A hire firm lends bench automation to laboratories and small factories for a few weeks at a time. It needs a three-axis linear gantry that moves a tool over a bench for picking, dispensing and inspection; pressing and cutting are not asked for. Hirers set it up themselves, run it eight hours a day in dry, slightly dusty rooms, and sooner or later drive it into its ends. Some work close to the bench and others on raised fixtures.

The gantry bolts to the bench with M5 screws, inside the firm's own guard. The firm's flat tool plates hang on a vertical face by four M4 screws on a 30 mm square. Its cabinet supplies 36 V and 350 W, and has up to four step motor drivers of 3 A a phase. The firm's spare motors are NEMA 23, 1.2 N m, with 8 mm shafts.

The maker is a small machine shop. It has no moulds or presses, and one fitter builds each unit on a flat bench.

| Need | Target or limit |
|---|---|
| Volume | 300 a year |
| Working field | 300 × 300 mm, 100 mm vertical |
| Lowest centre of tool face | 80 mm above the bench or less |
| Payload | 5 kg, centred up to 50 mm ahead of the tool face |
| Load on each base guide | 300 N downward |
| Speed with payload | 150 mm/s front to back, 100 across, 90 vertical |
| Repeatability | 0.05 mm |
| Space, moving cables included | 530 wide, 650 deep, 370 mm high |
| Mass | 14 kg at most |
| Power cut | the payload stays up |
| Run into an end of travel | no damage at the speeds above |
| Motor exchange | hand tools, no realignment |

**Design reasoning**

## What 5 kg does at arm's length

The payload weighs 49 N. It hangs in front of everything that carries it, so the moments size the guides, not the weight. A stalled motor is the second case. At pull-out, about 0.9 N m, a 5 mm lead screw at 90% pushes 2π × 0.9 × 0.9 / 0.005 = 1.0 kN. Every thrust bearing and end stop has to bear that.

## A drive that the load hardly turns

| Choice | Taken | Rejected | Why it loses |
|---|---|---|---|
| Drive | 16 mm ball screw, lead 5 | Belt, 40 mm a turn | 5.35 kg turns the motor with 0.33 N m; it drops when power goes |
| Lead | 5 mm | 10 mm | 0.08 N m back on the motor, against about 0.06 N m of detent and drag |
| Front-to-back drive | A screw on each side | One side only | 0.01 mm of give over a 32 mm block becomes 0.13 mm at 404 mm |
| Beam | 80 × 20 on edge | The same, lying flat | 75 N bends it 0.028 mm even if solid; on edge, under 0.003 mm |
| X guides | Two rails, 50 apart | One rail | 7.7 N m loads ball rows 12 mm apart with 640 N, instead of 154 N a block |

With lead 5 the payload and carriage turn the motor with 52.5 N × 5 mm / 2π = 0.042 N m. A full step is 5 / 200 = 0.025 mm.

The motors give about 0.33 N m at speed, or 370 N a screw. Accelerating at 2 m/s²:

| Axis | Moved, with payload | Force | Screw speed |
|---|---|---|---|
| Y, two screws | about 12 kg | 24 N together | 1,800 rpm |
| X | about 7.7 kg | 15 N | 1,200 rpm |
| Z | about 5.4 kg | 63 N | 1,080 rpm |

Detent and drag add 0.06 N m, and spinning up rotor and screw about 0.1 N m. Z, the worst, then needs 0.06 + 0.06 + 0.1 = 0.22 of the 0.33 N m.

## Two bases, a beam and a column

Two narrow modules lie on the bench with their screws 404 mm apart. The beam stands on edge across them, so its carriage face is vertical and takes the column through a flat adapter. A third narrow module forms the column, so three modules share one section and most pieces.

One 12 mm rail with a long block guides each narrow module. At either end of X, the nearer Y block carries most of the moment, and is sized for all of it: 49 N × 154 mm = 7.6 N m from the payload, and at most 2.4 N m from column and carriage. The block's catalogue limit is about 36 N m.

The column passes between the bases. With their screws 320 mm apart X would keep 234 mm, or 216 beside the Y motors; at 404 mm it has its 300 everywhere. The support block at one end of the beam and two posts on the tail plate at the other stop the carriage 1.5 mm past its stroke, 1 mm before the column meets the Y motors.

The column clamps in two settings 34 mm apart, each against a stop. Low, the tool face centre comes down to 69 mm, for work on the bench. High, it travels from 103 to 203 mm, for raised fixtures.

## Keeping thrust out of the motors

A stepper's own bearings are not meant for 1 kN. On the narrow modules the screw stands between two bearings that face each other: a needle bearing in the motor plate and an angular contact bearing in the tail plate. A picked shim makes this row 0.1 to 0.15 mm too long. The 8 mm plates bend like springs and hold about 400 N. Over 404 mm, aluminium outgrows steel by 0.046 mm for 10 K, so the preload survives warming.

X has a block behind its coupling with two angular contact bearings, and its tail floats. Each of these bearings takes about 1.4 kN axially.

The couplings are rigid. On the narrow modules the motor's bearings carry the screw's drive end radially, and a flexible coupling would leave that end loose.

Each nut is a plain 28 mm cylinder pushed into its carriage. A cone-point screw, 0.3 mm off its seat's centre, wedges it onto the bore's floor; a circlip closes the bore.

## What the shop makes

| Pieces | Material | Process | What it asks of the shape |
|---|---|---|---|
| Profiles, 40 × 28 and 80 × 20 | 6063-T6 | Extruded, sawn, rail seats milled | Slots and screw cores run full length; one shoulder locates each rail |
| Carriages, end plates, support, cover | 6061-T6 | Milled, anodised black | Bearing seats and dowel holes of the tail plates cut in one set-up |
| Uprights | 6061-T6 | Sawn from angle, milled | Relief at the root, heel to square the beam |
| Adapter | 6061-T6 | Milled, clear anodised | Counterbores from both faces |
| Couplings | 6061-T6 | Turned, reamed, slit | Round, one bore |
| Stop posts | 6061-T6 | Turned, tapped, anodised black | Both of a pair faced to one length |
| Nut strips | S235 | Sawn flat, tapped, zinc plated | One straight row of holes |
| Bearing spacer | Stainless 303 | Turned, ground | Parallel faces |

The year needs 304 m of narrow profile and 134 m of wide, enough to justify two dies. Moulds are excluded, and at 300 units milling suits the rest.

Rails, ball screws, motors, bearings and fasteners are bought in standard sizes.

## Cables that follow the beam

The Y motors stand still, and their leads end in plugs under them. The X and Z motors have 5 mm flexible cables, clipped along column and beam, with free loops for the strokes. They end in two keyed sockets beside the left base, one above the other: side by side, they would make the gantry 541 mm wide.

## Building and repairing it

Each module is built flat: dowels and nut strips, rail, carriage, screw with nut, tail plate, then the motor group. End plates have 0.2 mm of play each way on their dowels. The carriage is run up to them, so the screw centres them before they are tightened. The two posts on X's tail plate go in after that. Coupling screws are closed last. Then the uprights are pushed onto their heels, and beam, adapter and column follow. Nuts in the base slots take the M5 bench screws; the right base is tightened last, after a run of the beam.

To change a motor, the fitter loosens one coupling screw and four flange screws. The plate and the screw's preload stay untouched. On Z the tool carriage is let down first, since the motor helps to hold it. The X and Z cables run unbroken from motor to socket, so there the clips are opened too, and a spare needs its own full-length cable.

## Check against the brief

| Need | Verdict |
|---|---|
| Volume | Met by the processes: no moulds or presses, two bought-in extrusion sections. Fitting time is to be tested |
| Field 300 × 300 × 100 | Met in both settings. Half a Y motor, half the column and 2.5 mm of clearance on each side leave X 404 − 2 × (28.5 + 21 + 2.5) = 300 mm. Near the ends of X, a tool wider than the column's 42 mm has to stay above the Y motors, whose tops are at 76 mm |
| Tool face at 80 mm | Met, 69 mm, in the low setting only |
| Payload 5 kg | Guides: met, 10 of 36 N m. Droop from the beam's twist: to be tested |
| 300 N on each base guide | Met; a block's static rating is about 5.9 kN |
| Speeds | To be tested with the motors at 36 V |
| Repeatability 0.05 mm | To be tested; a full step is 0.025 mm |
| Space | Width 526 and height 332 mm met at rest, column high. Depth is about 580 mm with the rear cable loop, to be tested in motion. The cable loop is outermost on the left, with about 4 mm to spare, and its sway has to be measured |
| Mass 14 kg | About 12 kg, to be weighed |
| Power cut | Missed: 0.042 N m against an estimated 0.06. A factor of 1.4 is too little above a hirer's hands: Z needs a spring-applied brake on its screw, whose torque, wiring and fit in the 38 mm of height left have to be worked out |
| Run into an end | A stall at a tail is borne: on Y the upright's heel presses the plate with 1 kN, 49.5 mm above its screws, which gives 49,500 / 245 = 202 MPa, under the yield of 275. At the motor ends of Y and Z the carriage meets the turning coupling 8.5 mm past its stroke and can jam on it, so buffers have to stop it sooner. Missed at full Y speed: above about 100 mm/s, by estimate, the stops suffer, so the controller gets soft limits at both ends of each stroke. These fail once steps are lost, so both ends of each base and the motor end of Z also need rubber buffers, whose thickness has to be worked out and may cost length. X and Z, at 100 and 90 mm/s, come close to the same limit and are to be tested |
| Motor exchange | Met on Y, with spares that carry the lead plug. On X and Z only with spares that carry the full-length cable, whose clips have to be opened |
| Eight-hour duty | To be tested, with the motors' heat measured against the 10 K reckoned for the preload. Guide and screw life in dust has to be worked out |
| Tool plates | Met: four M4 threads on a 30 mm square in the tool carriage's vertical face |
| Cabinet | One 3 A driver for each of four motors: met. Power is about 4 × 75 = 300 of 350 W, to be measured |

Three weak spots remain. A Z stall on the work puts 1 kN × 104 mm = 104 N m on the Y guides and overloads them, so this gantry must not press. A tool can still be run into the bench by mistake: a lower Z current, or a tool holder that gives way, has to be worked out. There are no encoders, so a motor that loses steps goes unnoticed, and on Y it racks the beam; a home switch on each base, for which the side slots hold nuts, has to be added to show it. The screws lie open and depend on the firm's guard.

## A load held by friction, and ends without rubber

The model that follows has no brake or buffers yet. Both hold up its release: the brake for the hands below, the buffers for the runs into an end that the brief asks it to survive.

design.py (build123d, millimetres) builds the pieces and their assembly, and ends with product, the parts list, where each made piece names the folder of its shop programs. Its other words: bodies: what moves as one, the first standing still; joins: how the copies of a body hold; joints: a tree, each at 0 in the pose drawn; holds_by: the pair that keeps a setting, or hand, or load; stops: copies that meet at the end of a range; couples: gears, screws, belts and cables; cables: drawn only; order: each copy with the way it comes from, and how far; show: about six seconds of the product at work; stands: false if it is held, hung or bolted down; mounted: what a wall, door or bench holds; carries: the load of its use; yearly: how many are made in a year; spec: the ratings, loads, sizes and flows of such a product; drives: what moves each axis; tools: tool points with their payload; unit: two parts of one bought reducer or screw. Part 1 of 2:

FILE: design.py
"""XYZ ball screw gantry: two narrow base modules (Y, stroke 300), a wide beam (X, stroke 300) and a narrow column (Z, stroke 100)."""
import functools
import math

from build123d import *


# A module's own frame: x across, y up from the profile's base, z along the travel from the profile's motor end.

# ---- Screws and holes
PITCH = {2.5: 0.45, 3: 0.5, 4: 0.7, 5: 0.8}
CLEARANCE = {2.5: 2.7, 3: 3.4, 4: 4.5, 5: 5.5}
COUNTERBORE = {2.5: (5, 2.7), 3: (6, 3.2), 4: (7.5, 4.3), 5: (9.5, 5.5)}  # diameter, depth
CAP_HEAD = {2.5: (4.5, 2.5, 2), 3: (5.5, 3, 2.5), 4: (7, 4, 3), 5: (8.5, 5, 4)}  # ISO 4762: diameter, height, key
BUTTON_HEAD = {3: (5.7, 1.65, 2), 4: (7.6, 2.2, 2.5), 5: (9.5, 2.75, 3)}  # ISO 7380
FLAT_HEAD = {3: (6.72, 1.86, 2)}  # ISO 10642
SQUARE_NUT = {4: (7, 2.2), 5: (8, 4)}  # DIN 562 M4, DIN 557 M5: width, height
TAP_RUNOUT = 2  # pitches of drilled hole under a blind thread
LEAD_IN, EDGE = 0.5, 0.3
DOWEL_D, DOWEL_L, DOWEL_OUT, DOWEL_ROOM = 3, 8, 3, 1  # ISO 2338 m6, between each profile and its end plates
DOWEL_DRILL = 2.8  # before reaming
CENTRING_PLAY = 0.4  # end plates and support shift within it until they are centred on their ball screw
DOWEL_WAY_D = DOWEL_D + CENTRING_PLAY
SEAT_H, SEAT_PLAY = 1, 0.2  # a rail or block lies against one milled shoulder, and the other stands clear

# ---- Strokes and profiles
X_STROKE, Y_STROKE, Z_STROKE = 300, 300, 100
NARROW_DEAD, WIDE_DEAD = 104, 146  # length of a profile beyond its stroke
NARROW_HOME, WIDE_HOME = 65, 73  # middle of the carriage at the motor end of its stroke
X_LENGTH, Y_LENGTH, Z_LENGTH = X_STROKE + WIDE_DEAD, Y_STROKE + NARROW_DEAD, Z_STROKE + NARROW_DEAD
NARROW_W, NARROW_H, NARROW_AXIS = 40, 28, 47
CHANNEL_W, NARROW_BED = 29, 17
WIDE_W, WIDE_H, WIDE_AXIS = 80, 20, 43
RIB_FOOT, RIB_TOP, RIB_H = 26, 22, 2.5
PLINTH_W = 39  # between the X rails, as extruded
RAIL_SPAN = 50
PROFILE_R = 0.4
SIDE_SLOT = (4.4, 1.3, 7.8, 4.2)  # mouth, lip, room, depth
RAIL_SLOT = (4.4, 1.3, 8.8, 5.9)
BASE_SLOT = (5.4, 1.5, 8.8, 6.4)
NARROW_SIDE_SLOT_Y, WIDE_SIDE_SLOT_Y = 21, 10
NARROW_SLOT_SPAN, WIDE_SLOT_SPAN = 20, 40
NARROW_PORTS = [(-14, 11), (14, 11)]
WIDE_PORTS = [(-30, 10), (-10, 10), (10, 10), (30, 10)]
PORT_THREAD = 16
NARROW_DOWELS, WIDE_DOWELS = [(-17, 3.5), (17, 3.5)], [(-34, 3.5), (34, 3.5)]
NARROW_VOIDS = [(0, 5.5, 7, 7), (-8, 11.7, 3.2, 6.6), (8, 11.7, 3.2, 6.6)]  # x, y, width, height
WIDE_VOIDS = [(0, 11.2, 10, 17), (-20, 10.3, 10, 3.6), (20, 10.3, 10, 3.6), (-13, 16.2, 11, 3.2), (13, 16.2, 11, 3.2)]
VOID_R = 1
NARROW_SPARE_NUTS, WIDE_SPARE_NUTS, SPARE_NUT_STEP, WIDE_NUT_STEP, COLUMN_NUT_STEP = 4, 6, 9.5, 17.5, 8
MOUNT_NUT_END = 40  # nuts for the bench screws

# ---- MGN12H guides and their nut strips
RAIL_W, RAIL_H, RAIL_PITCH = 12, 8, 25
RAIL_HOLE, RAIL_SINK_D, RAIL_SINK = 3.5, 6, 4.5
RAIL_SEAT_W = RAIL_W + SEAT_PLAY
RACE_Y, GUIDE_BALL, RACE_PLAY = 5.6, 2.4, 0.02
RAIL_GAP = 2  # to each end plate of a narrow module
X_RAIL_START, X_RAIL = 48, 360
Y_RAIL, Z_RAIL = Y_LENGTH - 2 * RAIL_GAP, Z_LENGTH - 2 * RAIL_GAP
BLOCK_W, BLOCK_TOP, BLOCK_UNDER, BLOCK_L = 27, 13, 3, 32.4
BLOCK_HOLES, BLOCK_THREAD = 20, 3.5
BLOCK_SEAT_W = BLOCK_W + SEAT_PLAY
BLOCK_CAP, BLOCK_WIPER, BLOCK_GAP = 5, 1.5, 0.3
STRIP_W, STRIP_T = 8, 4
X_STRIP_START = 22
X_STRIP = X_RAIL_START + X_RAIL - X_STRIP_START

# ---- Ball screw 1605
SCREW_D, LEAD = 16, 5
BALL_CIRCLE_R, GROOVE_R = 8.3, 1.7
END_D, FIXED_D = 8, 10  # drive end, fixed journal
COLLAR_L, TAIL_COLLAR_D, FIXED_COLLAR_D = 0.5, 11, 13  # shoulders that touch the inner rings only
K5, TAIL_JOURNAL = 0.005, 6.5  # each tail journal is pressed into its bearing up to the shoulder
SHAFT_GAP = 1  # between motor shaft and screw
END_ROOM = 0.5  # at the floating tail of X
NUT_D, NUT_L, NUT_BORE = 28, 42, 16.2
NUT_PLAY, NUT_WIPER_D, NUT_WIPER_T = 0.04, 22, 2
NUT_SEAT_AT, NUT_SEAT_D = 3.5, 5  # 90 degree seat of the set screw, ordered with the nut
WEDGE = 0.3  # the set screw stands off its seat's centre: at 2 N m its cone holds the nut on the bore's floor with 1.3 kN
NUT_RECESS = 4  # from the mouth of the bore to the nut
CIRCLIP_D, CIRCLIP_T, CIRCLIP_GROOVE, CIRCLIP_BACK = 29.4, 1.2, 1.3, 2.9  # DIN 472 28 x 1.2 as fitted, behind the nut
CIRCLIP_LUG, CIRCLIP_EYE, CIRCLIP_EYES_ANGLE, CIRCLIP_GAP, CIRCLIP_OFFSET = 4.8, 2, 44, 7, 0.6
RETURN_D, RETURN_STEP, RETURN_SINK = 9, 10, 1  # ball return plugs

# ---- Bearings
# X is located by a pair of 7900 in its support, and its tail floats in an F698. A narrow screw stands between two bearings that face each other:
# toward the motor its shoulder bears on the coupling, and that on a needle bearing (8 kN static); toward the tail it bears on a 7900 (1.4 kN axial).
# A shim makes this row 0.1 to 0.15 longer than its room, so that the end plates keep it under about 400 N. The needles then stay loaded
# at rated thrust and through 10 K of warming, and the motor's bearings carry no thrust.
TAIL_BEARING = (8, 19, 6, 11.5)  # F698ZZ: bore, outside, width, inner ring
TAIL_FLANGE_D, TAIL_PROUD = 22, 1.5  # every tail bearing stands out of its plate
FIXED_BEARING = (10, 22, 6, 13.8)  # 7900 2RS, 25 degrees
SHIM_D, SHIM_BORE, SHIM_T = 21.9, 16, 0.5  # DIN 988 16 x 22, its thickness picked for each module
SHIM_FLOOR = FIXED_BEARING[2] - TAIL_PROUD + SHIM_T
MOTOR_BEARING = (8, 22, 7, 12.5)  # 608
RING_GAP, RING_FACE = 0.1, 1.2
TAIL_SEAT_D, FIXED_SEAT_D = TAIL_BEARING[1], FIXED_BEARING[1]  # H7
THRUST_BORE, THRUST_D, THRUST_WASHER_T = 8.1, 21, 1  # AXK0821 between two AS0821
NEEDLES, NEEDLE_D, NEEDLE_L, CAGE_T = 12, 2, 4, 1.6
THRUST_SEAT_D, THRUST_SEAT, SHAFT_WAY_D = 22.5, 2.5, 9
THRUST_WASHERS_Z = [-THRUST_SEAT, THRUST_WASHER_T + NEEDLE_D - THRUST_SEAT]
SPACER_D, SPACER_BORE, SPACER_T = 13.5, 10.1, 1.5
LOCKNUT_D, LOCKNUT_FACE, LOCKNUT_T, LOCKNUT_PITCH, LOCKNUT_SLOT = 18, 13.5, 4, 0.75, (2, 3)  # KM0

# ---- NEMA 23 stepper
MOTOR_W, MOTOR_L, MOTOR_FLAT = 57, 56, 37
MOTOR_HOLES, MOTOR_HOLE_D, PILOT_D, PILOT_H = 47.14, 5, 38.1, 1.6
FLANGE_T, FLANGE_R, FRONT_CAP, REAR_CAP, REAR_HOLE = 5, 4, 10, 12, 10
NOTCH_R, NOTCH_EDGE_R = 4.5, 1.5
STACK = MOTOR_L - FRONT_CAP - REAR_CAP
SHAFT_L, SHAFT_FLAT, SHAFT_FLAT_L = 21, 0.5, 15
TIE_HOLES, TIE_L = (51.4, 28), 52
YOKE_D, ROTOR_D, AIR_GAP = 48, 35, 0.2
POLES, POLE_W, SHOE_T, SHOE_GAP, POLE_TEETH = 8, 6, 2, 2.5, 5
ROTOR_TEETH, TOOTH_GAP, TOOTH_H, MAGNET_D, MAGNET_T = 50, 1.2, 0.7, 31, 3
COIL_R, COIL_H, COIL_T, INSULATOR_T = 19.8, 3.2, 2.5, 1
CAP_ROOM, BEARING_BOSS_D, FRONT_WALL, REAR_WALL, WAVE_T = 7, 27, 1, 3, 0.5
LEAD_Z, GROMMET_D, GROMMET_LIP = -50, 8, 1.5
BOARD_W, BOARD_H, BOARD_T, BOARD_Y = 18, 6, 1, -18.5
LABEL_W, LABEL_H, LABEL_T, LABEL_R, LABEL_Z = 31, 21, 0.1, 2, -21.5

# ---- Coupling
COUPLING_D, COUPLING_L, SLIT = 20, 25, 1
CLAMP_SCREW, CLAMP_X, CLAMP_SPAN, CLAMP_SEAT = 2.5, 6.2, 13, 3
NARROW_COUPLING_Z, WIDE_COUPLING_Z = THRUST_WASHERS_Z[1] + THRUST_WASHER_T + COUPLING_L / 2, 9.3

# ---- End plates
NARROW_PLATE_T, WIDE_PLATE_T = 8, 10
NARROW_TAIL_W, TAIL_ABOVE_AXIS = 42, 15  # 1 below the carriage's face, so that what is bolted on passes over
NARROW_TAIL_H, WIDE_TAIL_H = NARROW_AXIS + TAIL_ABOVE_AXIS, WIDE_AXIS + TAIL_ABOVE_AXIS
NARROW_MOTOR_H, WIDE_MOTOR_H = NARROW_AXIS + MOTOR_W / 2, WIDE_AXIS + MOTOR_W / 2
MOTOR_PLATE_R, TAIL_PLATE_R = 3, 0.5
NARROW_TAIL_FOOT = 0.3  # the plate ends short of the profile's base, so that it clears bench and adapter once centred
PILOT_SEAT_D, PILOT_SEAT = 38.15, 2
NEMA17_HOLES = 31
PLATE_CLIP_HOLE, PLATE_CLIP_THREAD = (0, 0, NARROW_PLATE_T / 2), 7  # M5 in the foot of the narrow motor plate, for the column's cable clip

# ---- Carriages
ABOVE_AXIS = 16
CARRIAGE_W, CARRIAGE_L = 42, 60
CARRIAGE_SEAT, CARRIAGE_TOP = NARROW_BED + BLOCK_TOP, NARROW_AXIS + ABOVE_AXIS
CARRIAGE_BASE = CARRIAGE_SEAT - SEAT_H
TOOL_HOLES, TOOL_THREAD = 30, 7.5
SLIDE_L, SLIDE_BASE, SLIDE_TOP = 50, 26.5, WIDE_AXIS + ABOVE_AXIS
SLIDE_SEAT = WIDE_H + BLOCK_TOP
SLIDE_POCKETS = [(-(RAIL_SPAN + SEAT_PLAY) / 2, BLOCK_SEAT_W), (RAIL_SPAN / 2, 27.4)]  # middle and width: the inner shoulder of the first locates the carriage
SLIDE_HOLES, SLIDE_THREAD = (60, 40), 9.5
SCREW_WAY_D = 17.5
SLIDE_WAY_D = TAIL_FLANGE_D + 1  # the wide carriage passes over the tail bearing's flange when it is run up to the plate
NUT_BORE_DEPTH = NUT_RECESS + NUT_L
BLOCK_GRIP = 2  # metal under the heads of the block screws
CARRIAGE_FLAG_SPAN, SLIDE_FLAG_SPAN, FLAG_DROP, FLAG_THREAD = 44, 32, 6, 5  # M3 holes for a switch flag
SIDE_HOLES_Y, SIDE_THREAD = (37, 55), 5  # M4 holes in the set screw's side of a narrow carriage
SET_SCREW_L, SET_SCREW_TIP, SET_WAY_D, SET_WAY = 8, 1.25, 6, 16
SET_SCREW_IN = NUT_RECESS + NUT_SEAT_AT + WEDGE  # from the mouth of the bore

# ---- Support block of the X screw
SUPPORT_Z, SUPPORT_L, FOOT_TOP, FOOT_CHAMFER = 24, 22.5, 35, 1
BOSS_W, BOSS_L, BOSS_CHAMFER = 38, 12.5, 4
FOOT_HOLE_SPAN = 12
BRIDGE_W, BRIDGE_H = RAIL_SPAN - RAIL_W + CENTRING_PLAY, 3  # it fits over the shoulders of the rails
SHOULDER_D = 19.5
COVER_W, COVER_H, COVER_T, COVER_SEAT_D = 37, 29, 3.5, 22.1
COVER_NIP = 0.4  # the cover stands off the support, so that it also clamps the thinnest pair of rings, with its screws at 0.3 N m
COVER_HOLES, COVER_THREAD = (25, 16), 7
FIXED_END = SUPPORT_Z + SUPPORT_L
BOSS_Z, SPACER_Z = FIXED_END - BOSS_L, FIXED_END - SPACER_T
FIXED_START = SPACER_Z - 2 * FIXED_BEARING[2]
COVER_SEAT = BOSS_Z - COVER_NIP - FIXED_START
X_OVERRUN = WIDE_HOME - SLIDE_L / 2 - FIXED_END  # the support stops the carriage here, before the column meets a Y motor
STOP_D, STOP_THREAD = 10, 9  # two posts on the tail plate do the same at the other end
STOP_L = X_LENGTH - WIDE_HOME - X_STROKE - SLIDE_L / 2 - X_OVERRUN

# ---- Uprights and adapter
BRACKET_W, BRACKET_T, RISER_L = 40, 10, 56
RISER_GRIP = 4
RISER_STEP = 1  # the beam stands on a land, so that its carriage clears the riser
ROOT_D, ROOT_OFFSET = 4, 1.2  # round relief between riser and upright
HEEL_AT, HEEL_T, HEEL_H = (CARRIAGE_L - RISER_L) / 2, 3, 4  # it lies against the carriage's end, and squares the beam
RIGHT_UPRIGHT_H = BRACKET_T + WIDE_W
LEFT_UPRIGHT_H = 80  # ends below the beam's edge
CLIP_HOLE_SPAN = 14
ADAPTER_W, ADAPTER_L, ADAPTER_T, ADAPTER_R = 56, 114, 10, 5
ADAPTER_SLOT_SPAN = 90
STRIP_END = 4  # from the end of a strip to its M5 hole

# ---- Cable fittings
CABLE_D, CABLE_BEND, LEAD_D, LEAD_SPACING = 5, 21, 1.6, 1.8
LEAD_COLOURS = ("black", "green", "red", "blue")
CLIP_W, CLIP_T, CLIP_REACH = 10, 1.2, 9
SOCKET_D, SOCKET_BODY_D, SOCKET_NOSE, SOCKET_BODY, SOCKET_GRIP = 12, 14, 8, 18, 8  # GX12
SOCKET_BORE, SOCKET_KEY_D = 9.5, 1.6
PIN_CIRCLE, PIN_D, PIN_L = 5, 1, 6
PLUG_W, PLUG_H, PLUG_L, PLUG_PITCH = 16, 7, 13, 3.96  # JST VH
PLUG_WAY, PLUG_DEPTH, PLUG_LATCH = (2.4, 3.6), 4, (5, 10, 1.5)

# ---- The gantry as it stands
Y_SPAN = 404
X_AT, Y_AT, Z_AT = 243, 177, 112  # middle of each carriage along its module
BEAM_Z = CARRIAGE_TOP + BRACKET_T + WIDE_W / 2
Y_FRONT = -RISER_L / 2 - Y_AT
COLUMN_X, COLUMN_Y, COLUMN_TOP = X_LENGTH / 2 - X_AT, -SLIDE_TOP - ADAPTER_T, 234
Z_CLIP_X, X_CLIP_X = -40, 60
PLUG_OUT, PLUG_AHEAD, LEAD_CURL, LEAD_BEND = 14, 20, 17, 7  # the Y plugs lie under their motors
BASE_CLIP_Y, SOCKET_Y = 70, 6
Y_LOOP_OUT, Y_LOOP_Y, Y_LOOP_Z = 32, 130, 50  # middle of the loop beside the left base module
X_LOOP = [  # the Z cable over the beam and through its free loop for the X stroke: body, place, heading
    ["column", [COLUMN_X - 9, -60, 208], [0, 0.4, -1]], ["column", [COLUMN_X - 11, -34, 184], [-0.2, 1, -0.3]],
    ["column", [COLUMN_X - 18, 8, 172], [-0.2, 1, -0.5]], ["column", [COLUMN_X - 23, 44, 142], [0, 1, -0.9]],
    ["beam", [-25, 120, 86], [0.4, 0, -1]], ["beam", [-12, 95, 68], [0.2, -1, 0]], ["beam", [-6, 30, 78], [0, -1, 0.2]]]

ON_BASE = (Align.CENTER, Align.MIN)
UPWARD = (Align.CENTER, Align.CENTER, Align.MIN)
DOWNWARD = (Align.CENTER, Align.CENTER, Align.MAX)


# ---- Patterns and features
def pair(span, middle=0):
    return [middle - span / 2, middle + span / 2]


def grid(width, height, x=0, y=0):
    return [(u, v) for u in pair(width, x) for v in pair(height, y)]


def rail_holes(length):
    count = length // RAIL_PITCH
    return [length / 2 + (k - (count - 1) / 2) * RAIL_PITCH for k in range(count)]


def facing(normal, points):
    """Places on a face that looks along normal."""
    return [Location(Plane(point, z_dir=normal)) for point in points]


def tap_drill(size):
    return size - PITCH[size]


def tapped_holes(places, size, depth):
    with Locations(*places):
        Hole(size / 2, depth)
        Hole(tap_drill(size) / 2, depth + TAP_RUNOUT * PITCH[size])


def counterbored_holes(places, size, depth=None):
    with Locations(*places):
        CounterBoreHole(CLEARANCE[size] / 2, COUNTERBORE[size][0] / 2, depth or COUNTERBORE[size][1])


def dowel_holes(places):
    with Locations(*places):
        Hole(DOWEL_WAY_D / 2, DOWEL_OUT + DOWEL_ROOM)


def seat(places, diameter, depth):
    """A bore with a lead-in."""
    with Locations(*places):
        Cylinder(diameter / 2, depth, align=DOWNWARD, mode=Mode.SUBTRACT)
        Cone(diameter / 2, diameter / 2 + LEAD_IN, LEAD_IN, align=DOWNWARD, mode=Mode.SUBTRACT)


def round_step(diameter, start, end, mode=Mode.ADD):
    with Locations((0, 0, start)):
        Cylinder(diameter / 2, end - start, align=UPWARD, mode=mode)


# ---- Profiles
def t_slot(x, y, along, slot):
    """The corners of a T-slot at x, y, in an outline that runs anticlockwise."""
    mouth, lip, room, depth = slot
    half = [(mouth / 2, 0), (mouth / 2, lip), (room / 2, lip), (room / 2, depth)]
    return [(x + s * along[0] - d * along[1], y + s * along[1] + d * along[0]) for s, d in [(-s, d) for s, d in half] + half[::-1]]


def symmetric(half):
    return half + [(-x, y) for x, y in half[::-1]]


CHANNEL_SLOT = (RAIL_SLOT[0], RAIL_SLOT[1] + SEAT_H, RAIL_SLOT[2], RAIL_SLOT[3] + SEAT_H)  # before the rail's seat is milled
NARROW_OUTLINE = symmetric([
    *t_slot(NARROW_SLOT_SPAN / 2, 0, (1, 0), BASE_SLOT), (NARROW_W / 2, 0),
    *t_slot(NARROW_W / 2, NARROW_SIDE_SLOT_Y, (0, 1), SIDE_SLOT), (NARROW_W / 2, NARROW_H),
    (CHANNEL_W / 2, NARROW_H), (CHANNEL_W / 2, NARROW_BED + SEAT_H), *t_slot(0, NARROW_BED + SEAT_H, (-1, 0), CHANNEL_SLOT)[:4]])
WIDE_OUTLINE = symmetric([
    *t_slot(WIDE_SLOT_SPAN / 2, 0, (1, 0), BASE_SLOT), (WIDE_W / 2, 0),
    *t_slot(WIDE_W / 2, WIDE_SIDE_SLOT_Y, (0, 1), SIDE_SLOT), (WIDE_W / 2, WIDE_H),
    *t_slot(RAIL_SPAN / 2, WIDE_H, (-1, 0), RAIL_SLOT), (PLINTH_W / 2, WIDE_H), (PLINTH_W / 2, WIDE_H + SEAT_H),
    (RIB_FOOT / 2, WIDE_H + SEAT_H), (RIB_TOP / 2, WIDE_H + RIB_H)])
NARROW_RAIL_SEATS, WIDE_RAIL_SEATS = [(SEAT_PLAY / 2, NARROW_BED)], [(x, WIDE_H) for x in pair(RAIL_SPAN + SEAT_PLAY)]


def profile_section(outline, voids, ports):
    with BuildSketch() as section:
        Polygon(*outline, align=None)
        fillet(section.vertices(), PROFILE_R)
        for x, y, width, height in voids:
            with Locations((x, y)):
                RectangleRounded(width, height, VOID_R, mode=Mode.SUBTRACT)
        with Locations(*ports):
            Circle(tap_drill(5) / 2, mode=Mode.SUBTRACT)
    return section.sketch


def profile(outline, voids, ports, rail_seats, dowels, length):
    with BuildPart() as part:
        extrude(profile_section(outline, voids, ports), length, dir=(0, 0, 1))
        with BuildSketch():  # MGN12 seats
            with Locations(*rail_seats):
                Rectangle(RAIL_SEAT_W, RAIL_H, align=ON_BASE)
        extrude(amount=length, mode=Mode.SUBTRACT)
        with Locations(*[(x, y, z) for x, y in ports for z in (0, length)]):
            Hole(5 / 2, PORT_THREAD)
        with Locations(*[(x, y, z) for x, y in dowels for z in (0, length)]):
            Hole(DOWEL_D / 2, DOWEL_L - DOWEL_OUT + DOWEL_ROOM)
    return part.part


def make_y_profile():
    return profile(NARROW_OUTLINE, NARROW_VOIDS, NARROW_PORTS, NARROW_RAIL_SEATS, NARROW_DOWELS, Y_LENGTH)


def make_z_profile():
    return profile(NARROW_OUTLINE, NARROW_VOIDS, NARROW_PORTS, NARROW_RAIL_SEATS, NARROW_DOWELS, Z_LENGTH)


def make_x_profile():
    return profile(WIDE_OUTLINE, WIDE_VOIDS, WIDE_PORTS, WIDE_RAIL_SEATS, WIDE_DOWELS, X_LENGTH)


# ---- Nut strips: under the rails, and behind beam and column, where they butt against an end plate
FOOT_HOLES_Z = pair(FOOT_HOLE_SPAN, SUPPORT_Z + SUPPORT_L / 2)
Y_STRIP_HOLES = {3: rail_holes(Y_RAIL)}
Z_STRIP_HOLES = {3: rail_holes(Z_RAIL)}
X_STRIP_HOLES = {3: [X_RAIL_START - X_STRIP_START + z for z in rail_holes(X_RAIL)], 4: [z - X_STRIP_START for z in FOOT_HOLES_Z]}
BEAM_STRIP_HOLES = {5: pair(NARROW_SLOT_SPAN, (X_LENGTH - Y_SPAN) / 2)}
COLUMN_STRIP_HOLES = {5: pair(ADAPTER_SLOT_SPAN, COLUMN_TOP - BEAM_Z)}
BEAM_STRIP, COLUMN_STRIP = (holes[5][-1] + STRIP_END for holes in (BEAM_STRIP_HOLES, COLUMN_STRIP_HOLES))
COLUMN_LIFT = Z_LENGTH - COLUMN_STRIP


def nut_strip(length, holes):
    with BuildPart() as part:
        with BuildSketch():
            Rectangle(STRIP_W, STRIP_T, align=(Align.CENTER, Align.MAX))
        extrude(amount=length)
        for size, places in holes.items():
            with Locations(*facing((0, 1, 0), [(0, 0, z) for z in places])):
                Hole(size / 2)
    return part.part


def make_y_nut_strip():
    return nut_strip(Y_RAIL, Y_STRIP_HOLES)


def make_z_nut_strip():
    return nut_strip(Z_RAIL, Z_STRIP_HOLES)


def make_x_nut_strip():
    return nut_strip(X_STRIP, X_STRIP_HOLES)


def make_beam_nut_strip():
    return nut_strip(BEAM_STRIP, BEAM_STRIP_HOLES)


def make_column_nut_strip():
    return nut_strip(COLUMN_STRIP, COLUMN_STRIP_HOLES)


# ---- End plates: z = 0 lies on the profile, and the outer face is up
def plate_outline(width, height, top_r, foot_r, foot=0):
    with BuildSketch() as outline:
        with Locations((0, foot)):
            Rectangle(width, height - foot, align=ON_BASE)
        fillet(outline.vertices().group_by(Axis.Y)[-1], top_r)
        fillet(outline.vertices().group_by(Axis.Y)[0], foot_r)
    return outline.sketch


def make_narrow_motor_plate():
    with BuildPart() as part:
        extrude(plate_outline(MOTOR_W, NARROW_MOTOR_H, MOTOR_PLATE_R, MOTOR_PLATE_R), NARROW_PLATE_T)
        seat([(0, NARROW_AXIS, NARROW_PLATE_T)], PILOT_SEAT_D, PILOT_SEAT)  # NEMA 23 pilot and holes
        with Locations(*grid(MOTOR_HOLES, MOTOR_HOLES, y=NARROW_AXIS)):
            Hole(4 / 2)
        seat(facing((0, 0, -1), [(0, NARROW_AXIS, 0)]), THRUST_SEAT_D, THRUST_SEAT)  # AS0821 seat
        with Locations((0, NARROW_AXIS)):
            Hole(SHAFT_WAY_D / 2)
        counterbored_holes(facing((0, 0, -1), grid(NEMA17_HOLES, NEMA17_HOLES, y=NARROW_AXIS)), 3)  # spare NEMA 17 holes
        counterbored_holes([(x, y, NARROW_PLATE_T) for x, y in NARROW_PORTS], 5)
        dowel_holes(NARROW_DOWELS)
        tapped_holes(facing((0, -1, 0), [PLATE_CLIP_HOLE]), 5, PLATE_CLIP_THREAD)
    return part.part


def make_wide_motor_plate():
    with BuildPart() as part:
        extrude(plate_outline(WIDE_W, WIDE_MOTOR_H, MOTOR_PLATE_R, TAIL_PLATE_R), WIDE_PLATE_T)
        seat([(0, WIDE_AXIS, WIDE_PLATE_T)], PILOT_SEAT_D, WIDE_PLATE_T)  # NEMA 23 pilot and holes
        with Locations(*grid(MOTOR_HOLES, MOTOR_HOLES, y=WIDE_AXIS)):
            Hole(4 / 2)
        counterbored_holes([(x, y, WIDE_PLATE_T) for x, y in WIDE_PORTS], 5)
        dowel_holes(WIDE_DOWELS)
    return part.part


def make_narrow_tail_plate():
    with BuildPart() as part:
        extrude(plate_outline(NARROW_TAIL_W, NARROW_TAIL_H, TAIL_PLATE_R, TAIL_PLATE_R, NARROW_TAIL_FOOT), NARROW_PLATE_T)
        seat(facing((0, 0, -1), [(0, NARROW_AXIS, 0)]), FIXED_SEAT_D, SHIM_FLOOR)  # 7900 seat
        seat([(0, NARROW_AXIS, NARROW_PLATE_T)], SHOULDER_D, NARROW_PLATE_T)
        counterbored_holes([(x, y, NARROW_PLATE_T) for x, y in NARROW_PORTS], 5)
        dowel_holes(NARROW_DOWELS)
    return part.part


def make_wide_tail_plate():
    with BuildPart() as part:
        extrude(plate_outline(WIDE_W, WIDE_TAIL_H, TAIL_PLATE_R, TAIL_PLATE_R), WIDE_PLATE_T)
        seat(facing((0, 0, -1), [(0, WIDE_AXIS, 0)]), TAIL_SEAT_D, WIDE_PLATE_T)  # F698 seat
        counterbored_holes([(x, WIDE_AXIS, WIDE_PLATE_T) for x in pair(RAIL_SPAN)], 5)  # stop posts
        counterbored_holes([(x, y, WIDE_PLATE_T) for x, y in WIDE_PORTS], 5)
        dowel_holes(WIDE_DOWELS)
    return part.part


# ---- Carriages: z = 0 is the middle
CARRIAGE_SCREWS = grid(BLOCK_HOLES, BLOCK_HOLES)
SLIDE_SCREWS = [hole for x in pair(RAIL_SPAN) for hole in grid(BLOCK_HOLES, BLOCK_HOLES, x)]


def nut_bore(mouth, way_d):
    """The seat of the ball nut, the groove of its DIN 472 circlip, and the screw's way through the floor."""
    seat([mouth], NUT_D, NUT_BORE_DEPTH)
    with Locations(mouth * Pos(0, 0, -NUT_RECESS)):
        Cylinder(CIRCLIP_D / 2, CIRCLIP_GROOVE, align=UPWARD, mode=Mode.SUBTRACT)
        Hole(way_d / 2)


def make_narrow_carriage():
    with BuildPart() as part:
        with BuildSketch():
            with Locations((0, CARRIAGE_BASE)):
                Rectangle(CARRIAGE_W, CARRIAGE_TOP - CARRIAGE_BASE, align=ON_BASE)
            with Locations((SEAT_PLAY / 2, CARRIAGE_BASE)):
                Rectangle(BLOCK_SEAT_W, SEAT_H, align=ON_BASE, mode=Mode.SUBTRACT)
        extrude(amount=CARRIAGE_L / 2, both=True)
        nut_bore(Pos(0, NARROW_AXIS, CARRIAGE_L / 2), SCREW_WAY_D)
        counterbored_holes(facing((0, 1, 0), [(x, CARRIAGE_TOP, z) for x, z in CARRIAGE_SCREWS]), 3, CARRIAGE_TOP - CARRIAGE_SEAT - BLOCK_GRIP)  # MGN12H pattern
        tapped_holes(facing((0, 1, 0), [(x, CARRIAGE_TOP, z) for x, z in grid(TOOL_HOLES, TOOL_HOLES)]), 4, TOOL_THREAD)
        for side in (-1, 1):
            tapped_holes(facing((side, 0, 0), [(side * CARRIAGE_W / 2, CARRIAGE_TOP - FLAG_DROP, z) for z in pair(CARRIAGE_FLAG_SPAN)]), 3, FLAG_THREAD)
        tapped_holes(facing((1, 0, 0), [(CARRIAGE_W / 2, y, 0) for y in SIDE_HOLES_Y]), 4, SIDE_THREAD)
        with Locations(*facing((1, 0, 0), [(CARRIAGE_W / 2, NARROW_AXIS, CARRIAGE_L / 2 - SET_SCREW_IN)])):
            Hole(5 / 2, CARRIAGE_W / 2)
    return part.part


def make_wide_carriage():
    with BuildPart() as part:
        with BuildSketch():
            with Locations((0, SLIDE_BASE)):
                Rectangle(WIDE_W, SLIDE_TOP - SLIDE_BASE, align=ON_BASE)
            for x, width in SLIDE_POCKETS:
                with Locations((x, SLIDE_BASE)):
                    Rectangle(width, SLIDE_SEAT - SLIDE_BASE, align=ON_BASE, mode=Mode.SUBTRACT)
        extrude(amount=SLIDE_L / 2, both=True)
        nut_bore(*facing((0, 0, -1), [(0, WIDE_AXIS, -SLIDE_L / 2)]), SLIDE_WAY_D)
        counterbored_holes(facing((0, 1, 0), [(x, SLIDE_TOP, z) for x, z in SLIDE_SCREWS]), 3, SLIDE_TOP - SLIDE_SEAT - BLOCK_GRIP)  # MGN12H pattern
        tapped_holes(facing((0, 1, 0), [(x, SLIDE_TOP, z) for x, z in grid(*SLIDE_HOLES)]), 5, SLIDE_THREAD)
        tapped_holes(facing((-1, 0, 0), [(-WIDE_W / 2, SLIDE_TOP - FLAG_DROP, z) for z in pair(SLIDE_FLAG_SPAN)]), 3, FLAG_THREAD)
        with Locations(*facing((-1, 0, 0), [(-WIDE_W / 2, WIDE_AXIS, SET_SCREW_IN - SLIDE_L / 2)])):
            CounterBoreHole(5 / 2, SET_WAY_D / 2, SET_WAY, WIDE_W / 2)
    return part.part


# ---- Fixed end of the X screw, in the module's frame
SUPPORT_OUTLINE = symmetric([
    (WIDE_W / 2, WIDE_H), (WIDE_W / 2, FOOT_TOP - FOOT_CHAMFER), (WIDE_W / 2 - FOOT_CHAMFER, FOOT_TOP), (BOSS_W / 2, FOOT_TOP),
    (BOSS_W / 2, WIDE_TAIL_H - BOSS_CHAMFER), (BOSS_W / 2 - BOSS_CHAMFER, WIDE_TAIL_H)])
COVER_OUTLINE = symmetric([
    (COVER_W / 2 - BOSS_CHAMFER, -COVER_H / 2), (COVER_W / 2, BOSS_CHAMFER - COVER_H / 2),
    (COVER_W / 2, COVER_H / 2 - BOSS_CHAMFER), (COVER_W / 2 - BOSS_CHAMFER, COVER_H / 2)])


def make_support_block():
    with BuildPart() as part:
        with BuildSketch(Plane.XY.offset(SUPPORT_Z)):
            Polygon(*SUPPORT_OUTLINE, align=None)
            with Locations((0, WIDE_H)):
                Rectangle(BRIDGE_W, BRIDGE_H, align=ON_BASE, mode=Mode.SUBTRACT)
        extrude(amount=SUPPORT_L)
        with BuildSketch(Plane.XY.offset(SUPPORT_Z)):  # room for the coupling between the feet
            Rectangle(BOSS_W, WIDE_TAIL_H, align=ON_BASE)
        extrude(amount=SUPPORT_L - BOSS_L, mode=Mode.SUBTRACT)
        seat(facing((0, 0, -1), [(0, WIDE_AXIS, BOSS_Z)]), FIXED_SEAT_D, SPACER_Z - BOSS_Z)  # seat of the 7900 pair
        seat([(0, WIDE_AXIS, FIXED_END)], SHOULDER_D, BOSS_L)
        tapped_holes(facing((0, 0, -1), [(x, y, BOSS_Z) for x, y in grid(*COVER_HOLES, y=WIDE_AXIS)]), 3, COVER_THREAD)
        counterbored_holes(facing((0, 1, 0), [(x, FOOT_TOP, z) for x in pair(RAIL_SPAN) for z in FOOT_HOLES_Z]), 4)
    return part.part


def make_bearing_cover():
    """It centres on the outer rings and presses them against the support's shoulder."""
    with BuildPart() as part:
        with BuildSketch():
            Polygon(*COVER_OUTLINE, align=None)
            Circle(SHOULDER_D / 2, mode=Mode.SUBTRACT)
        extrude(amount=COVER_T)
        Hole(COVER_SEAT_D / 2, COVER_SEAT)
        with Locations(*[(x, y, COVER_T) for x, y in grid(*COVER_HOLES)]):
            CounterSinkHole(CLEARANCE[3] / 2, FLAT_HEAD[3][0] / 2, counter_sink_angle=90)
    return part.part


def ring(outside, bore, height):
    with BuildPart() as part:
        with BuildSketch():
            Circle(outside / 2)
            Circle(bore / 2, mode=Mode.SUBTRACT)
        extrude(amount=height)
    return part.part


def make_bearing_spacer():
    return ring(SPACER_D, SPACER_BORE, SPACER_T)


def make_stop_post():
    """Its upper end stands on the tail plate."""
    with BuildPart() as part:
        round_step(STOP_D, 0, STOP_L)
        chamfer(part.edges().filter_by(GeomType.CIRCLE), EDGE)
        tapped_holes([(0, 0, STOP_L)], 5, STOP_THREAD)
    return part.part


def make_coupling():
    """A rigid clamp coupling. The cross slit gives each shaft a jaw of its own, which holds 3 N m or more with its screw at 1.1 N m. Thrust goes through its faces."""
    with BuildPart() as part:
        Cylinder(COUPLING_D / 2, COUPLING_L)
        Hole(END_D / 2)
        chamfer(part.edges().filter_by(GeomType.CIRCLE), LEAD_IN)
        Box(COUPLING_D, SLIT, COUPLING_L, align=(Align.MIN, Align.CENTER, Align.CENTER), mode=Mode.SUBTRACT)
        Box(2 * COUPLING_D, COUPLING_D, SLIT, align=(Align.CENTER, Align.MIN, Align.CENTER), mode=Mode.SUBTRACT)
        with Locations(*facing((0, 1, 0), [(CLAMP_X, COUPLING_D / 2, z) for z in pair(CLAMP_SPAN)])):
            CounterBoreHole(CLEARANCE[CLAMP_SCREW] / 2, COUNTERBORE[CLAMP_SCREW][0] / 2, COUPLING_D / 2 - CLAMP_SEAT, COUPLING_D / 2)
            Hole(CLAMP_SCREW / 2)
    return part.part


# ---- Plates between the modules
UPRIGHT_SLOT_SCREWS = grid(NARROW_SLOT_SPAN, WIDE_SLOT_SPAN, y=BRACKET_T + WIDE_W / 2)
RISER_SCREWS = grid(TOOL_HOLES, TOOL_HOLES, y=RISER_L / 2)
ROOT = (0, BRACKET_T + ROOT_OFFSET, ROOT_OFFSET)
UPRIGHT_CLIP_HOLES = [(0, y) for y in pair(CLIP_HOLE_SPAN, BRACKET_T + WIDE_W / 2)]
ADAPTER_FRONT_SCREWS = grid(*SLIDE_HOLES[::-1])
ADAPTER_BACK_SCREWS = grid(NARROW_SLOT_SPAN, ADAPTER_SLOT_SPAN)


def upright(height):
    """An angle in one piece: y = 0 lies on the carriage, the beam's back lies on z = 0, and the riser reaches forward along z."""
    low = BRACKET_T - RISER_STEP
    with BuildPart() as part:
        with BuildSketch(Plane.YZ):
            Polygon((0, RISER_L), (0, -HEEL_AT), (-HEEL_H, -HEEL_AT), (-HEEL_H, -HEEL_AT - HEEL_T), (0, -HEEL_AT - HEEL_T), (0, -BRACKET_T),
                    (height, -BRACKET_T), (height, 0), (BRACKET_T, 0), (BRACKET_T, WIDE_H), (low, WIDE_H), (low, RISER_L), align=None)
            with Locations(ROOT[1:]):
                Circle(ROOT_D / 2, mode=Mode.SUBTRACT)
        extrude(amount=BRACKET_W / 2, both=True)
        counterbored_holes(facing((0, 1, 0), [(x, BRACKET_T, z) for x, z in RISER_SCREWS]), 4, BRACKET_T - RISER_GRIP)
        counterbored_holes(facing((0, 0, -1), [(x, y, -BRACKET_T) for x, y in UPRIGHT_SLOT_SCREWS]), 5)
        with Locations(*UPRIGHT_CLIP_HOLES):
            Hole(5 / 2)
    return part.part


def make_left_upright():
    return upright(LEFT_UPRIGHT_H)


def make_right_upright():
    return upright(RIGHT_UPRIGHT_H)


def make_adapter_plate():
    with BuildPart() as part:
        with BuildSketch():
            RectangleRounded(ADAPTER_W, ADAPTER_L, ADAPTER_R)
        extrude(amount=ADAPTER_T)
        counterbored_holes([(x, y, ADAPTER_T) for x, y in ADAPTER_FRONT_SCREWS], 5)
        counterbored_holes(facing((0, 0, -1), ADAPTER_BACK_SCREWS), 5)
    return part.part


# ---- Bought: linear guides; y = 0 is the rail's base
def make_rail(length):
    with BuildPart() as part:
        with BuildSketch() as section:
            Rectangle(RAIL_W, RAIL_H, align=ON_BASE)
            chamfer(section.vertices(), PROFILE_R)
            with Locations(*[(x, RACE_Y) for x in pair(RAIL_W)]):
                Circle(GUIDE_BALL / 2, mode=Mode.SUBTRACT)
        extrude(amount=length)
        with Locations(*facing((0, 1, 0), [(0, RAIL_H, z) for z in rail_holes(length)])):
            CounterBoreHole(RAIL_HOLE / 2, RAIL_SINK_D / 2, RAIL_SINK)
    return part.part


def block_section(inset, gap):
    with BuildSketch() as section:
        with Locations((0, BLOCK_UNDER)):
            Rectangle(BLOCK_W - 2 * inset, BLOCK_TOP - BLOCK_UNDER - inset, align=ON_BASE)
        chamfer(section.vertices(), EDGE)
        Rectangle(RAIL_W + 2 * gap, RAIL_H + gap, align=ON_BASE, mode=Mode.SUBTRACT)
    return section.sketch


def make_guide_block():
    with BuildPart() as part:
        with BuildSketch():
            add(block_section(0, BLOCK_GAP))
            with Locations(*[(x, RACE_Y) for x in pair(RAIL_W)]):
                Circle(GUIDE_BALL / 2 - RACE_PLAY)
            with Locations(*[(x, RACE_Y) for x in pair(BLOCK_HOLES)]):  # return passages
                Circle(GUIDE_BALL / 2 + RING_GAP, mode=Mode.SUBTRACT)
        extrude(amount=BLOCK_L / 2, both=True)
        tapped_holes(facing((0, 1, 0), [(x, BLOCK_TOP, z) for x, z in CARRIAGE_SCREWS]), 3, BLOCK_THREAD)
    return part.part


def make_block_end_cap():
    with BuildPart() as part:
        extrude(block_section(BLOCK_GAP, BLOCK_GAP), BLOCK_CAP)
        with BuildSketch():  # channels that turn the balls
            with Locations(*[(x, RACE_Y) for x in pair((RAIL_W + BLOCK_HOLES) / 2)]):
                SlotCenterToCenter((BLOCK_HOLES - RAIL_W) / 2, GUIDE_BALL + 2 * RING_GAP)
        extrude(amount=BLOCK_CAP - BLOCK_WIPER, mode=Mode.SUBTRACT)
    return part.part


def make_block_wiper():
    with BuildPart() as part:
        extrude(block_section(BLOCK_GAP, RING_GAP), BLOCK_WIPER)
    return part.part


# ---- Bought: ball screws, along z of their module
@functools.cache
def groove_turn():
    with BuildPart() as part:
        with BuildLine() as path:
            Helix(LEAD, LEAD, BALL_CIRCLE_R)
        with BuildSketch(Plane.XZ):
            with Locations((BALL_CIRCLE_R, 0)):
                Circle(GROOVE_R)
        sweep(path=path.line, is_frenet=True)
    return part.part


def ball_screw(shoulder, journal, collar, drive_end):
    """shoulder: where the tail bearing begins; journal, collar: the diameters there; drive_end: the steps before the thread, as (diameter, from, to)."""
    start = drive_end[-1][2]
    with BuildPart() as part:
        with Locations((0, 0, start)):
            Cylinder(SCREW_D / 2, shoulder - COLLAR_L - start, rotation=(0, 0, 90), align=UPWARD)
        with Locations(*[(0, 0, start + k * LEAD) for k in range(-1, math.ceil((shoulder - start) / LEAD) + 1)]):
            add(groove_turn(), mode=Mode.SUBTRACT)
        for step in [*drive_end, (collar, shoulder - COLLAR_L, shoulder), (journal + K5, shoulder, shoulder + TAIL_JOURNAL)]:
            round_step(*step)
        circles = part.edges().filter_by(GeomType.CIRCLE).sort_by(Axis.Z)
        chamfer([circles[0], circles[-1]], LEAD_IN)
    return part.part


def make_narrow_ball_screw(length):
    return ball_screw(length - TAIL_PROUD, FIXED_D, FIXED_COLLAR_D, [(END_D, SHAFT_L - NARROW_PLATE_T + SHAFT_GAP, NARROW_COUPLING_Z + COUPLING_L / 2)])


def make_wide_ball_screw():
    thread = FIXED_START - LOCKNUT_T
    return ball_screw(X_LENGTH - TAIL_PROUD - END_ROOM, TAIL_BEARING[0], TAIL_COLLAR_D, [
        (END_D, SHAFT_L - WIDE_PLATE_T + SHAFT_GAP, thread), (FIXED_D, thread, FIXED_END), (FIXED_COLLAR_D, FIXED_END, FIXED_END + COLLAR_L)])


def make_ball_nut():
    """z = 0 is the end toward the mouth of its bore."""
    with BuildPart() as part:
        round_step(NUT_D - NUT_PLAY, 0, NUT_L)
        chamfer(part.edges().filter_by(GeomType.CIRCLE), LEAD_IN)
        Hole(NUT_BORE / 2)
        with Locations((0, 0, 0), (0, 0, NUT_L)):
            Hole(NUT_WIPER_D / 2, NUT_WIPER_T)
        with Locations(*facing((1, 0, 0), [(NUT_D / 2, 0, NUT_SEAT_AT)])):
            Cone(0, NUT_SEAT_D / 2, NUT_SEAT_D / 2, align=DOWNWARD, mode=Mode.SUBTRACT)
        with Locations(*[Rot(0, 0, 180 + 120 * k) * Pos(NUT_D / 2, 0, NUT_L / 2 + k * RETURN_STEP) * Rot(0, 90, 0) for k in (-1, 0, 1)]):
            Hole(RETURN_D / 2, RETURN_SINK)  # the return plugs lie just under the skin
    return part.part


# ---- Bought: bearings and fasteners
def make_inner_ring(bearing):
    bore, _, width, shoulder = bearing
    return ring(shoulder, bore, width)


def make_outer_ring(bearing, flanged=False):
    _, outside, width, shoulder = bearing
    with BuildPart() as part:
        round_step(outside, 0, width)
        if flanged:
            round_step(TAIL_FLANGE_D, 0, TAIL_PROUD)
        chamfer(part.edges().group_by(Axis.Z)[0] + part.edges().group_by(Axis.Z)[-1], EDGE)
        Hole(shoulder / 2 + RING_GAP)
        with Locations((0, 0, 0), (0, 0, width)):  # the shields lie below the faces
            Hole(outside / 2 - RING_FACE, EDGE)
    return part.part


def make_thrust_cage():
    with BuildPart() as part:
        Cylinder(THRUST_D / 2, CAGE_T)
        Hole(THRUST_BORE / 2)
        with PolarLocations((THRUST_D + THRUST_BORE) / 4, NEEDLES):
            Cylinder(NEEDLE_D / 2, NEEDLE_L, rotation=(0, 90, 0))
    return part.part


def make_locknut():
    with BuildPart() as part:
        with BuildSketch(Plane.XZ):
            Polygon((FIXED_D / 2, 0), (LOCKNUT_D / 2, 0), (LOCKNUT_D / 2, LOCKNUT_T - 1), (LOCKNUT_FACE / 2, LOCKNUT_T), (FIXED_D / 2, LOCKNUT_T), align=None)
        revolve(axis=Axis.Z)
        with PolarLocations(LOCKNUT_D / 2, 4):
            Box(2 * LOCKNUT_SLOT[0], LOCKNUT_SLOT[1], LOCKNUT_T, align=UPWARD, mode=Mode.SUBTRACT)
    return part.part


def hexagon(across_flats, z):
    with BuildSketch(Plane.XY.offset(z)) as sketch:
        RegularPolygon(across_flats / 2, 6, major_radius=False)
    return sketch.sketch


@functools.cache
def make_cap_screw(size, length):
    head, height, key = CAP_HEAD[size]
    with BuildPart() as part:
        round_step(size, -length, 0)
        round_step(head, 0, height)
        chamfer(part.edges().group_by(Axis.Z)[0] + part.edges().group_by(Axis.Z)[-1], size / 10)
        extrude(hexagon(key, height), -0.55 * height, mode=Mode.SUBTRACT)
    return part.part


@functools.cache
def make_button_screw(size, length):
    head, height, key = BUTTON_HEAD[size]
    rim, crown = (head / 2, 0.15 * height), (0.65 * key, height)
    with BuildPart() as part:
        with BuildSketch(Plane.XZ):
            with BuildLine():
                Polyline(crown, (0, height), (0, -length), (0.4 * size, -length), (size / 2, size / 10 - length), (size / 2, 0), (head / 2, 0), rim)
                RadiusArc(rim, crown, -0.6 * head)
            make_face()
        revolve(axis=Axis.Z)
        extrude(hexagon(key, height), -0.6 * height, mode=Mode.SUBTRACT)
    return part.part


def make_flat_screw(size, length):
    head, height, key = FLAT_HEAD[size]
    with BuildPart() as part:
        round_step(size, -length, 0)
        chamfer(part.edges().group_by(Axis.Z)[0], size / 10)
        Cone(size / 2, head / 2, height, align=DOWNWARD)
        extrude(hexagon(key, 0), -0.6 * height, mode=Mode.SUBTRACT)
    return part.part


def make_set_screw(size, length):
    with BuildPart() as part:
        round_step(size, -length, 0)
        chamfer(part.edges().group_by(Axis.Z)[0], (size - SET_SCREW_TIP) / 2)
        extrude(hexagon(size / 2, 0), -0.6 * size, mode=Mode.SUBTRACT)
    return part.part


def make_dowel():
    with BuildPart() as part:
        round_step(DOWEL_D, 0, DOWEL_L)
        chamfer(part.edges().filter_by(GeomType.CIRCLE), EDGE)
    return part.part


def make_circlip():
    lugs = (CIRCLIP_D - CIRCLIP_LUG) / 2 - EDGE
    with BuildPart() as part:
        with BuildSketch():
            Circle(CIRCLIP_D / 2)
            with Locations((CIRCLIP_OFFSET, 0)):
                Circle(CIRCLIP_D / 2 - CIRCLIP_BACK + CIRCLIP_OFFSET, mode=Mode.SUBTRACT)
            with Locations((CIRCLIP_D / 2, 0)):
                Rectangle(CIRCLIP_D / 2, CIRCLIP_GAP, mode=Mode.SUBTRACT)
            with PolarLocations(lugs, 2, -CIRCLIP_EYES_ANGLE / 2, CIRCLIP_EYES_ANGLE, endpoint=True):
                Circle(CIRCLIP_LUG / 2)
                Circle(CIRCLIP_EYE / 2, mode=Mode.SUBTRACT)
        extrude(amount=CIRCLIP_T)
    return part.part


def make_square_nut(size):
    width, height = SQUARE_NUT[size]
    with BuildPart() as part:
        Box(width, width, height, align=UPWARD)
        Hole(size / 2)
    return part.part


# ---- Bought: the stepper; z = 0 is its mounting face, and the shaft points up
STACK_Z = -FRONT_CAP - STACK
FRONT_BEARING_Z, REAR_BEARING_Z = -FRONT_WALL - MOTOR_BEARING[2], REAR_WALL + WAVE_T - MOTOR_L
COIL_END_Z = STACK_Z - INSULATOR_T - COIL_T
BOARD_Z = COIL_END_Z - BOARD_T


def motor_section():
    with BuildSketch() as section:
        Rectangle(MOTOR_W, MOTOR_FLAT)
        Rectangle(MOTOR_FLAT, MOTOR_W)
        fillet(section.vertices().sort_by_distance((0, 0, 0))[:4], NOTCH_R)
        fillet(section.vertices().sort_by_distance((0, 0, 0))[-8:], NOTCH_EDGE_R)
    return section.sketch

def pole_section(outside):
    """The eight poles with their shoes, inside a ring."""
    bore = ROTOR_D / 2 + AIR_GAP
    with BuildSketch() as section:
        Circle(outside / 2)
        Circle(YOKE_D / 2 - EDGE, mode=Mode.SUBTRACT)
        Circle(bore + SHOE_T)
        with PolarLocations(bore + SHOE_T / 2, POLES, 180 / POLES):
            Rectangle(2 * SHOE_T, SHOE_GAP, mode=Mode.SUBTRACT)
        with PolarLocations(YOKE_D / 4, POLES):
            Rectangle(YOKE_D / 2 - LEAD_IN, POLE_W)
        Circle(bore, mode=Mode.SUBTRACT)
    return section.sketch


def make_motor_front_cap():
    with BuildPart() as part:
        extrude(motor_section(), -FRONT_CAP)
        chamfer(part.edges().group_by(Axis.Z)[0], EDGE)
        with BuildSketch():
            RectangleRounded(MOTOR_W, MOTOR_W, FLANGE_R)
        extrude(amount=-FLANGE_T)
        round_step(PILOT_D, 0, PILOT_H)
        with BuildSketch(Plane.XY.offset(-FRONT_CAP)):
            Circle(YOKE_D / 2)
            Circle(BEARING_BOSS_D / 2, mode=Mode.SUBTRACT)
        extrude(amount=CAP_ROOM, mode=Mode.SUBTRACT)
        round_step(MOTOR_BEARING[1], -FRONT_CAP, -FRONT_WALL, Mode.SUBTRACT)
        Hole(MOTOR_BEARING[3] / 2 + 1)
        with Locations(*grid(MOTOR_HOLES, MOTOR_HOLES)):
            Hole(MOTOR_HOLE_D / 2)
        counterbored_holes(grid(*TIE_HOLES), 3)
    return part.part


def make_motor_stator():
    step = 360 / ROTOR_TEETH
    with BuildPart() as part:
        with BuildSketch(Plane.XY.offset(STACK_Z)):
            add(motor_section())
            Circle(YOKE_D / 2, mode=Mode.SUBTRACT)
            add(pole_section(YOKE_D + 1))
            for k in range(POLE_TEETH - 1):
                with PolarLocations(ROTOR_D / 2 + AIR_GAP, POLES, (k + 1 - POLE_TEETH / 2) * step):
                    Rectangle(2 * TOOTH_H, TOOTH_GAP, mode=Mode.SUBTRACT)
            with Locations(*grid(*TIE_HOLES)):
                Circle(CLEARANCE[3] / 2, mode=Mode.SUBTRACT)
        extrude(amount=STACK)
    return part.part


def make_motor_insulator():
    with BuildPart() as part:
        extrude(pole_section(YOKE_D), INSULATOR_T)
    return part.part


def make_motor_winding():
    length = STACK + 2 * INSULATOR_T
    with BuildPart() as part:
        with BuildSketch(*[Plane(Rot(0, 0, 360 * k / POLES) * Pos(COIL_R, 0, STACK_Z + STACK / 2) * Rot(0, 90, 0)) for k in range(POLES)]):
            RectangleRounded(length + 2 * COIL_T, POLE_W + 2 * COIL_T, COIL_T)
            Rectangle(length, POLE_W, mode=Mode.SUBTRACT)
        extrude(amount=COIL_H)
        with BuildSketch(Plane.XY.offset(COIL_END_Z)):  # the wires from coil to coil
            Circle(COIL_R + 2)
            Circle(COIL_R + 1, mode=Mode.SUBTRACT)
        extrude(amount=1)
    return part.part


def make_motor_rear_cap():
    with BuildPart() as part:
        with BuildSketch(Plane.XY.offset(-MOTOR_L)):
            add(motor_section())
        extrude(amount=REAR_CAP)
        chamfer(part.edges().group_by(Axis.Z)[0], LEAD_IN)
        chamfer(part.edges().group_by(Axis.Z)[-1], EDGE)
        with BuildSketch(Plane.XY.offset(STACK_Z)):
            Circle(YOKE_D / 2)
            Circle(BEARING_BOSS_D / 2, mode=Mode.SUBTRACT)
        extrude(amount=REAR_WALL - REAR_CAP, mode=Mode.SUBTRACT)
        round_step(MOTOR_BEARING[1], REAR_WALL - MOTOR_L, STACK_Z, Mode.SUBTRACT)
        round_step(REAR_HOLE, -MOTOR_L, STACK_Z, Mode.SUBTRACT)
        with Locations(*grid(*TIE_HOLES)):
            Hole(3 / 2)
        with Locations(*facing((0, -1, 0), [(0, -MOTOR_W / 2, LEAD_Z)])):
            Hole(GROMMET_D / 2, (MOTOR_W - YOKE_D) / 2 + 1)
    return part.part


def make_motor_rotor():
    half = (STACK - MAGNET_T) / 2
    with BuildPart() as part:
        round_step(END_D, REAR_BEARING_Z, SHAFT_L)
        chamfer(part.edges().filter_by(GeomType.CIRCLE), LEAD_IN)
        round_step(TAIL_COLLAR_D, REAR_BEARING_Z + MOTOR_BEARING[2], FRONT_BEARING_Z)
        round_step(MAGNET_D, STACK_Z + half, STACK_Z + half + MAGNET_T)
        for z, turn in ((STACK_Z, 0), (STACK_Z + half + MAGNET_T, 180 / ROTOR_TEETH)):
            with BuildSketch(Plane.XY.offset(z)):
                Circle(ROTOR_D / 2)
                with PolarLocations(ROTOR_D / 2, ROTOR_TEETH, turn):
                    Rectangle(2 * TOOTH_H, TOOTH_GAP, mode=Mode.SUBTRACT)
            extrude(amount=half)
        with Locations((END_D / 2, 0, SHAFT_L)):
            Box(2 * SHAFT_FLAT, END_D, SHAFT_FLAT_L, align=DOWNWARD, mode=Mode.SUBTRACT)
    return part.part


def make_motor_board():
    with BuildPart() as part:
        with BuildSketch(Plane.XY.offset(BOARD_Z)):
            with Locations((0, BOARD_Y)):
                RectangleRounded(BOARD_W, BOARD_H, 1)
        extrude(amount=BOARD_T)
    return part.part


def make_motor_grommet():
    with BuildPart() as part:
        round_step(GROMMET_D, (YOKE_D - MOTOR_W) / 2, 0)
        round_step(GROMMET_D + GROMMET_LIP, 0, GROMMET_LIP)
        Hole(CABLE_D / 2 + RING_GAP)
    return part.part


def make_motor_label():
    with BuildPart() as part:
        with BuildSketch():
            RectangleRounded(LABEL_W, LABEL_H, LABEL_R)
        extrude(amount=LABEL_T)
    return part.part


# ---- Bought: cable fittings
def clip_eye(k=0):
    return 0, CLIP_REACH + k * CABLE_D, CABLE_D / 2 + CLIP_T


def make_cable_clip(cables, screw):
    """A P-clip, drawn tight round its cables: its screw is at the origin, and they run along x."""
    with BuildPart() as part:
        with BuildSketch(Plane.YZ):
            with Locations((-CLIP_W / 2, 0)):
                Rectangle(CLIP_W / 2 + CLIP_REACH, 2 * CLIP_T, align=Align.MIN)
            with Locations(clip_eye((cables - 1) / 2)[1:]):
                SlotOverall(cables * CABLE_D + 2 * CLIP_T, CABLE_D + 2 * CLIP_T)
                SlotOverall(cables * CABLE_D, CABLE_D, mode=Mode.SUBTRACT)
        extrude(amount=CLIP_W / 2, both=True)
        Hole(CLEARANCE[screw] / 2)
    return part.part


def make_socket():
    """GX12 in line: the keyed M12 x 1 nose points down from z = 0, and the cable clamp up."""
    with BuildPart() as part:
        round_step(SOCKET_BODY_D, 0, SOCKET_BODY)
        chamfer(part.edges().filter_by(GeomType.CIRCLE), LEAD_IN)
        round_step(SOCKET_D, -SOCKET_NOSE, 0)
        round_step(2 * CABLE_D, SOCKET_BODY, SOCKET_BODY + SOCKET_GRIP)
        round_step(CABLE_D, SOCKET_BODY, SOCKET_BODY + SOCKET_GRIP, Mode.SUBTRACT)
        round_step(SOCKET_BORE, -SOCKET_NOSE, 0, Mode.SUBTRACT)
        with PolarLocations(PIN_CIRCLE / 2, 4, 45):
            Cylinder(PIN_D / 2, PIN_L, align=DOWNWARD)
        with Locations((0, SOCKET_BORE / 2)):
            Cylinder(SOCKET_KEY_D / 2, SOCKET_NOSE, align=DOWNWARD)
    return part.part


def make_lead_plug():
    """JST VH housing: the leads enter at y = 0, and the latch keys it."""
    with BuildPart() as part:
        Box(PLUG_W, PLUG_L, PLUG_H, align=(Align.CENTER, Align.MIN, Align.MIN))
        with Locations((0, PLUG_L / 2, PLUG_H)):
            Box(*PLUG_LATCH, align=UPWARD)
        with BuildSketch(Plane.XZ, Plane.XZ.offset(-PLUG_L)):
            with Locations((0, PLUG_H / 2)):
                with GridLocations(PLUG_PITCH, 0, 4, 1):
                    Rectangle(*PLUG_WAY)
        extrude(amount=PLUG_DEPTH, both=True, mode=Mode.SUBTRACT)
    return part.part
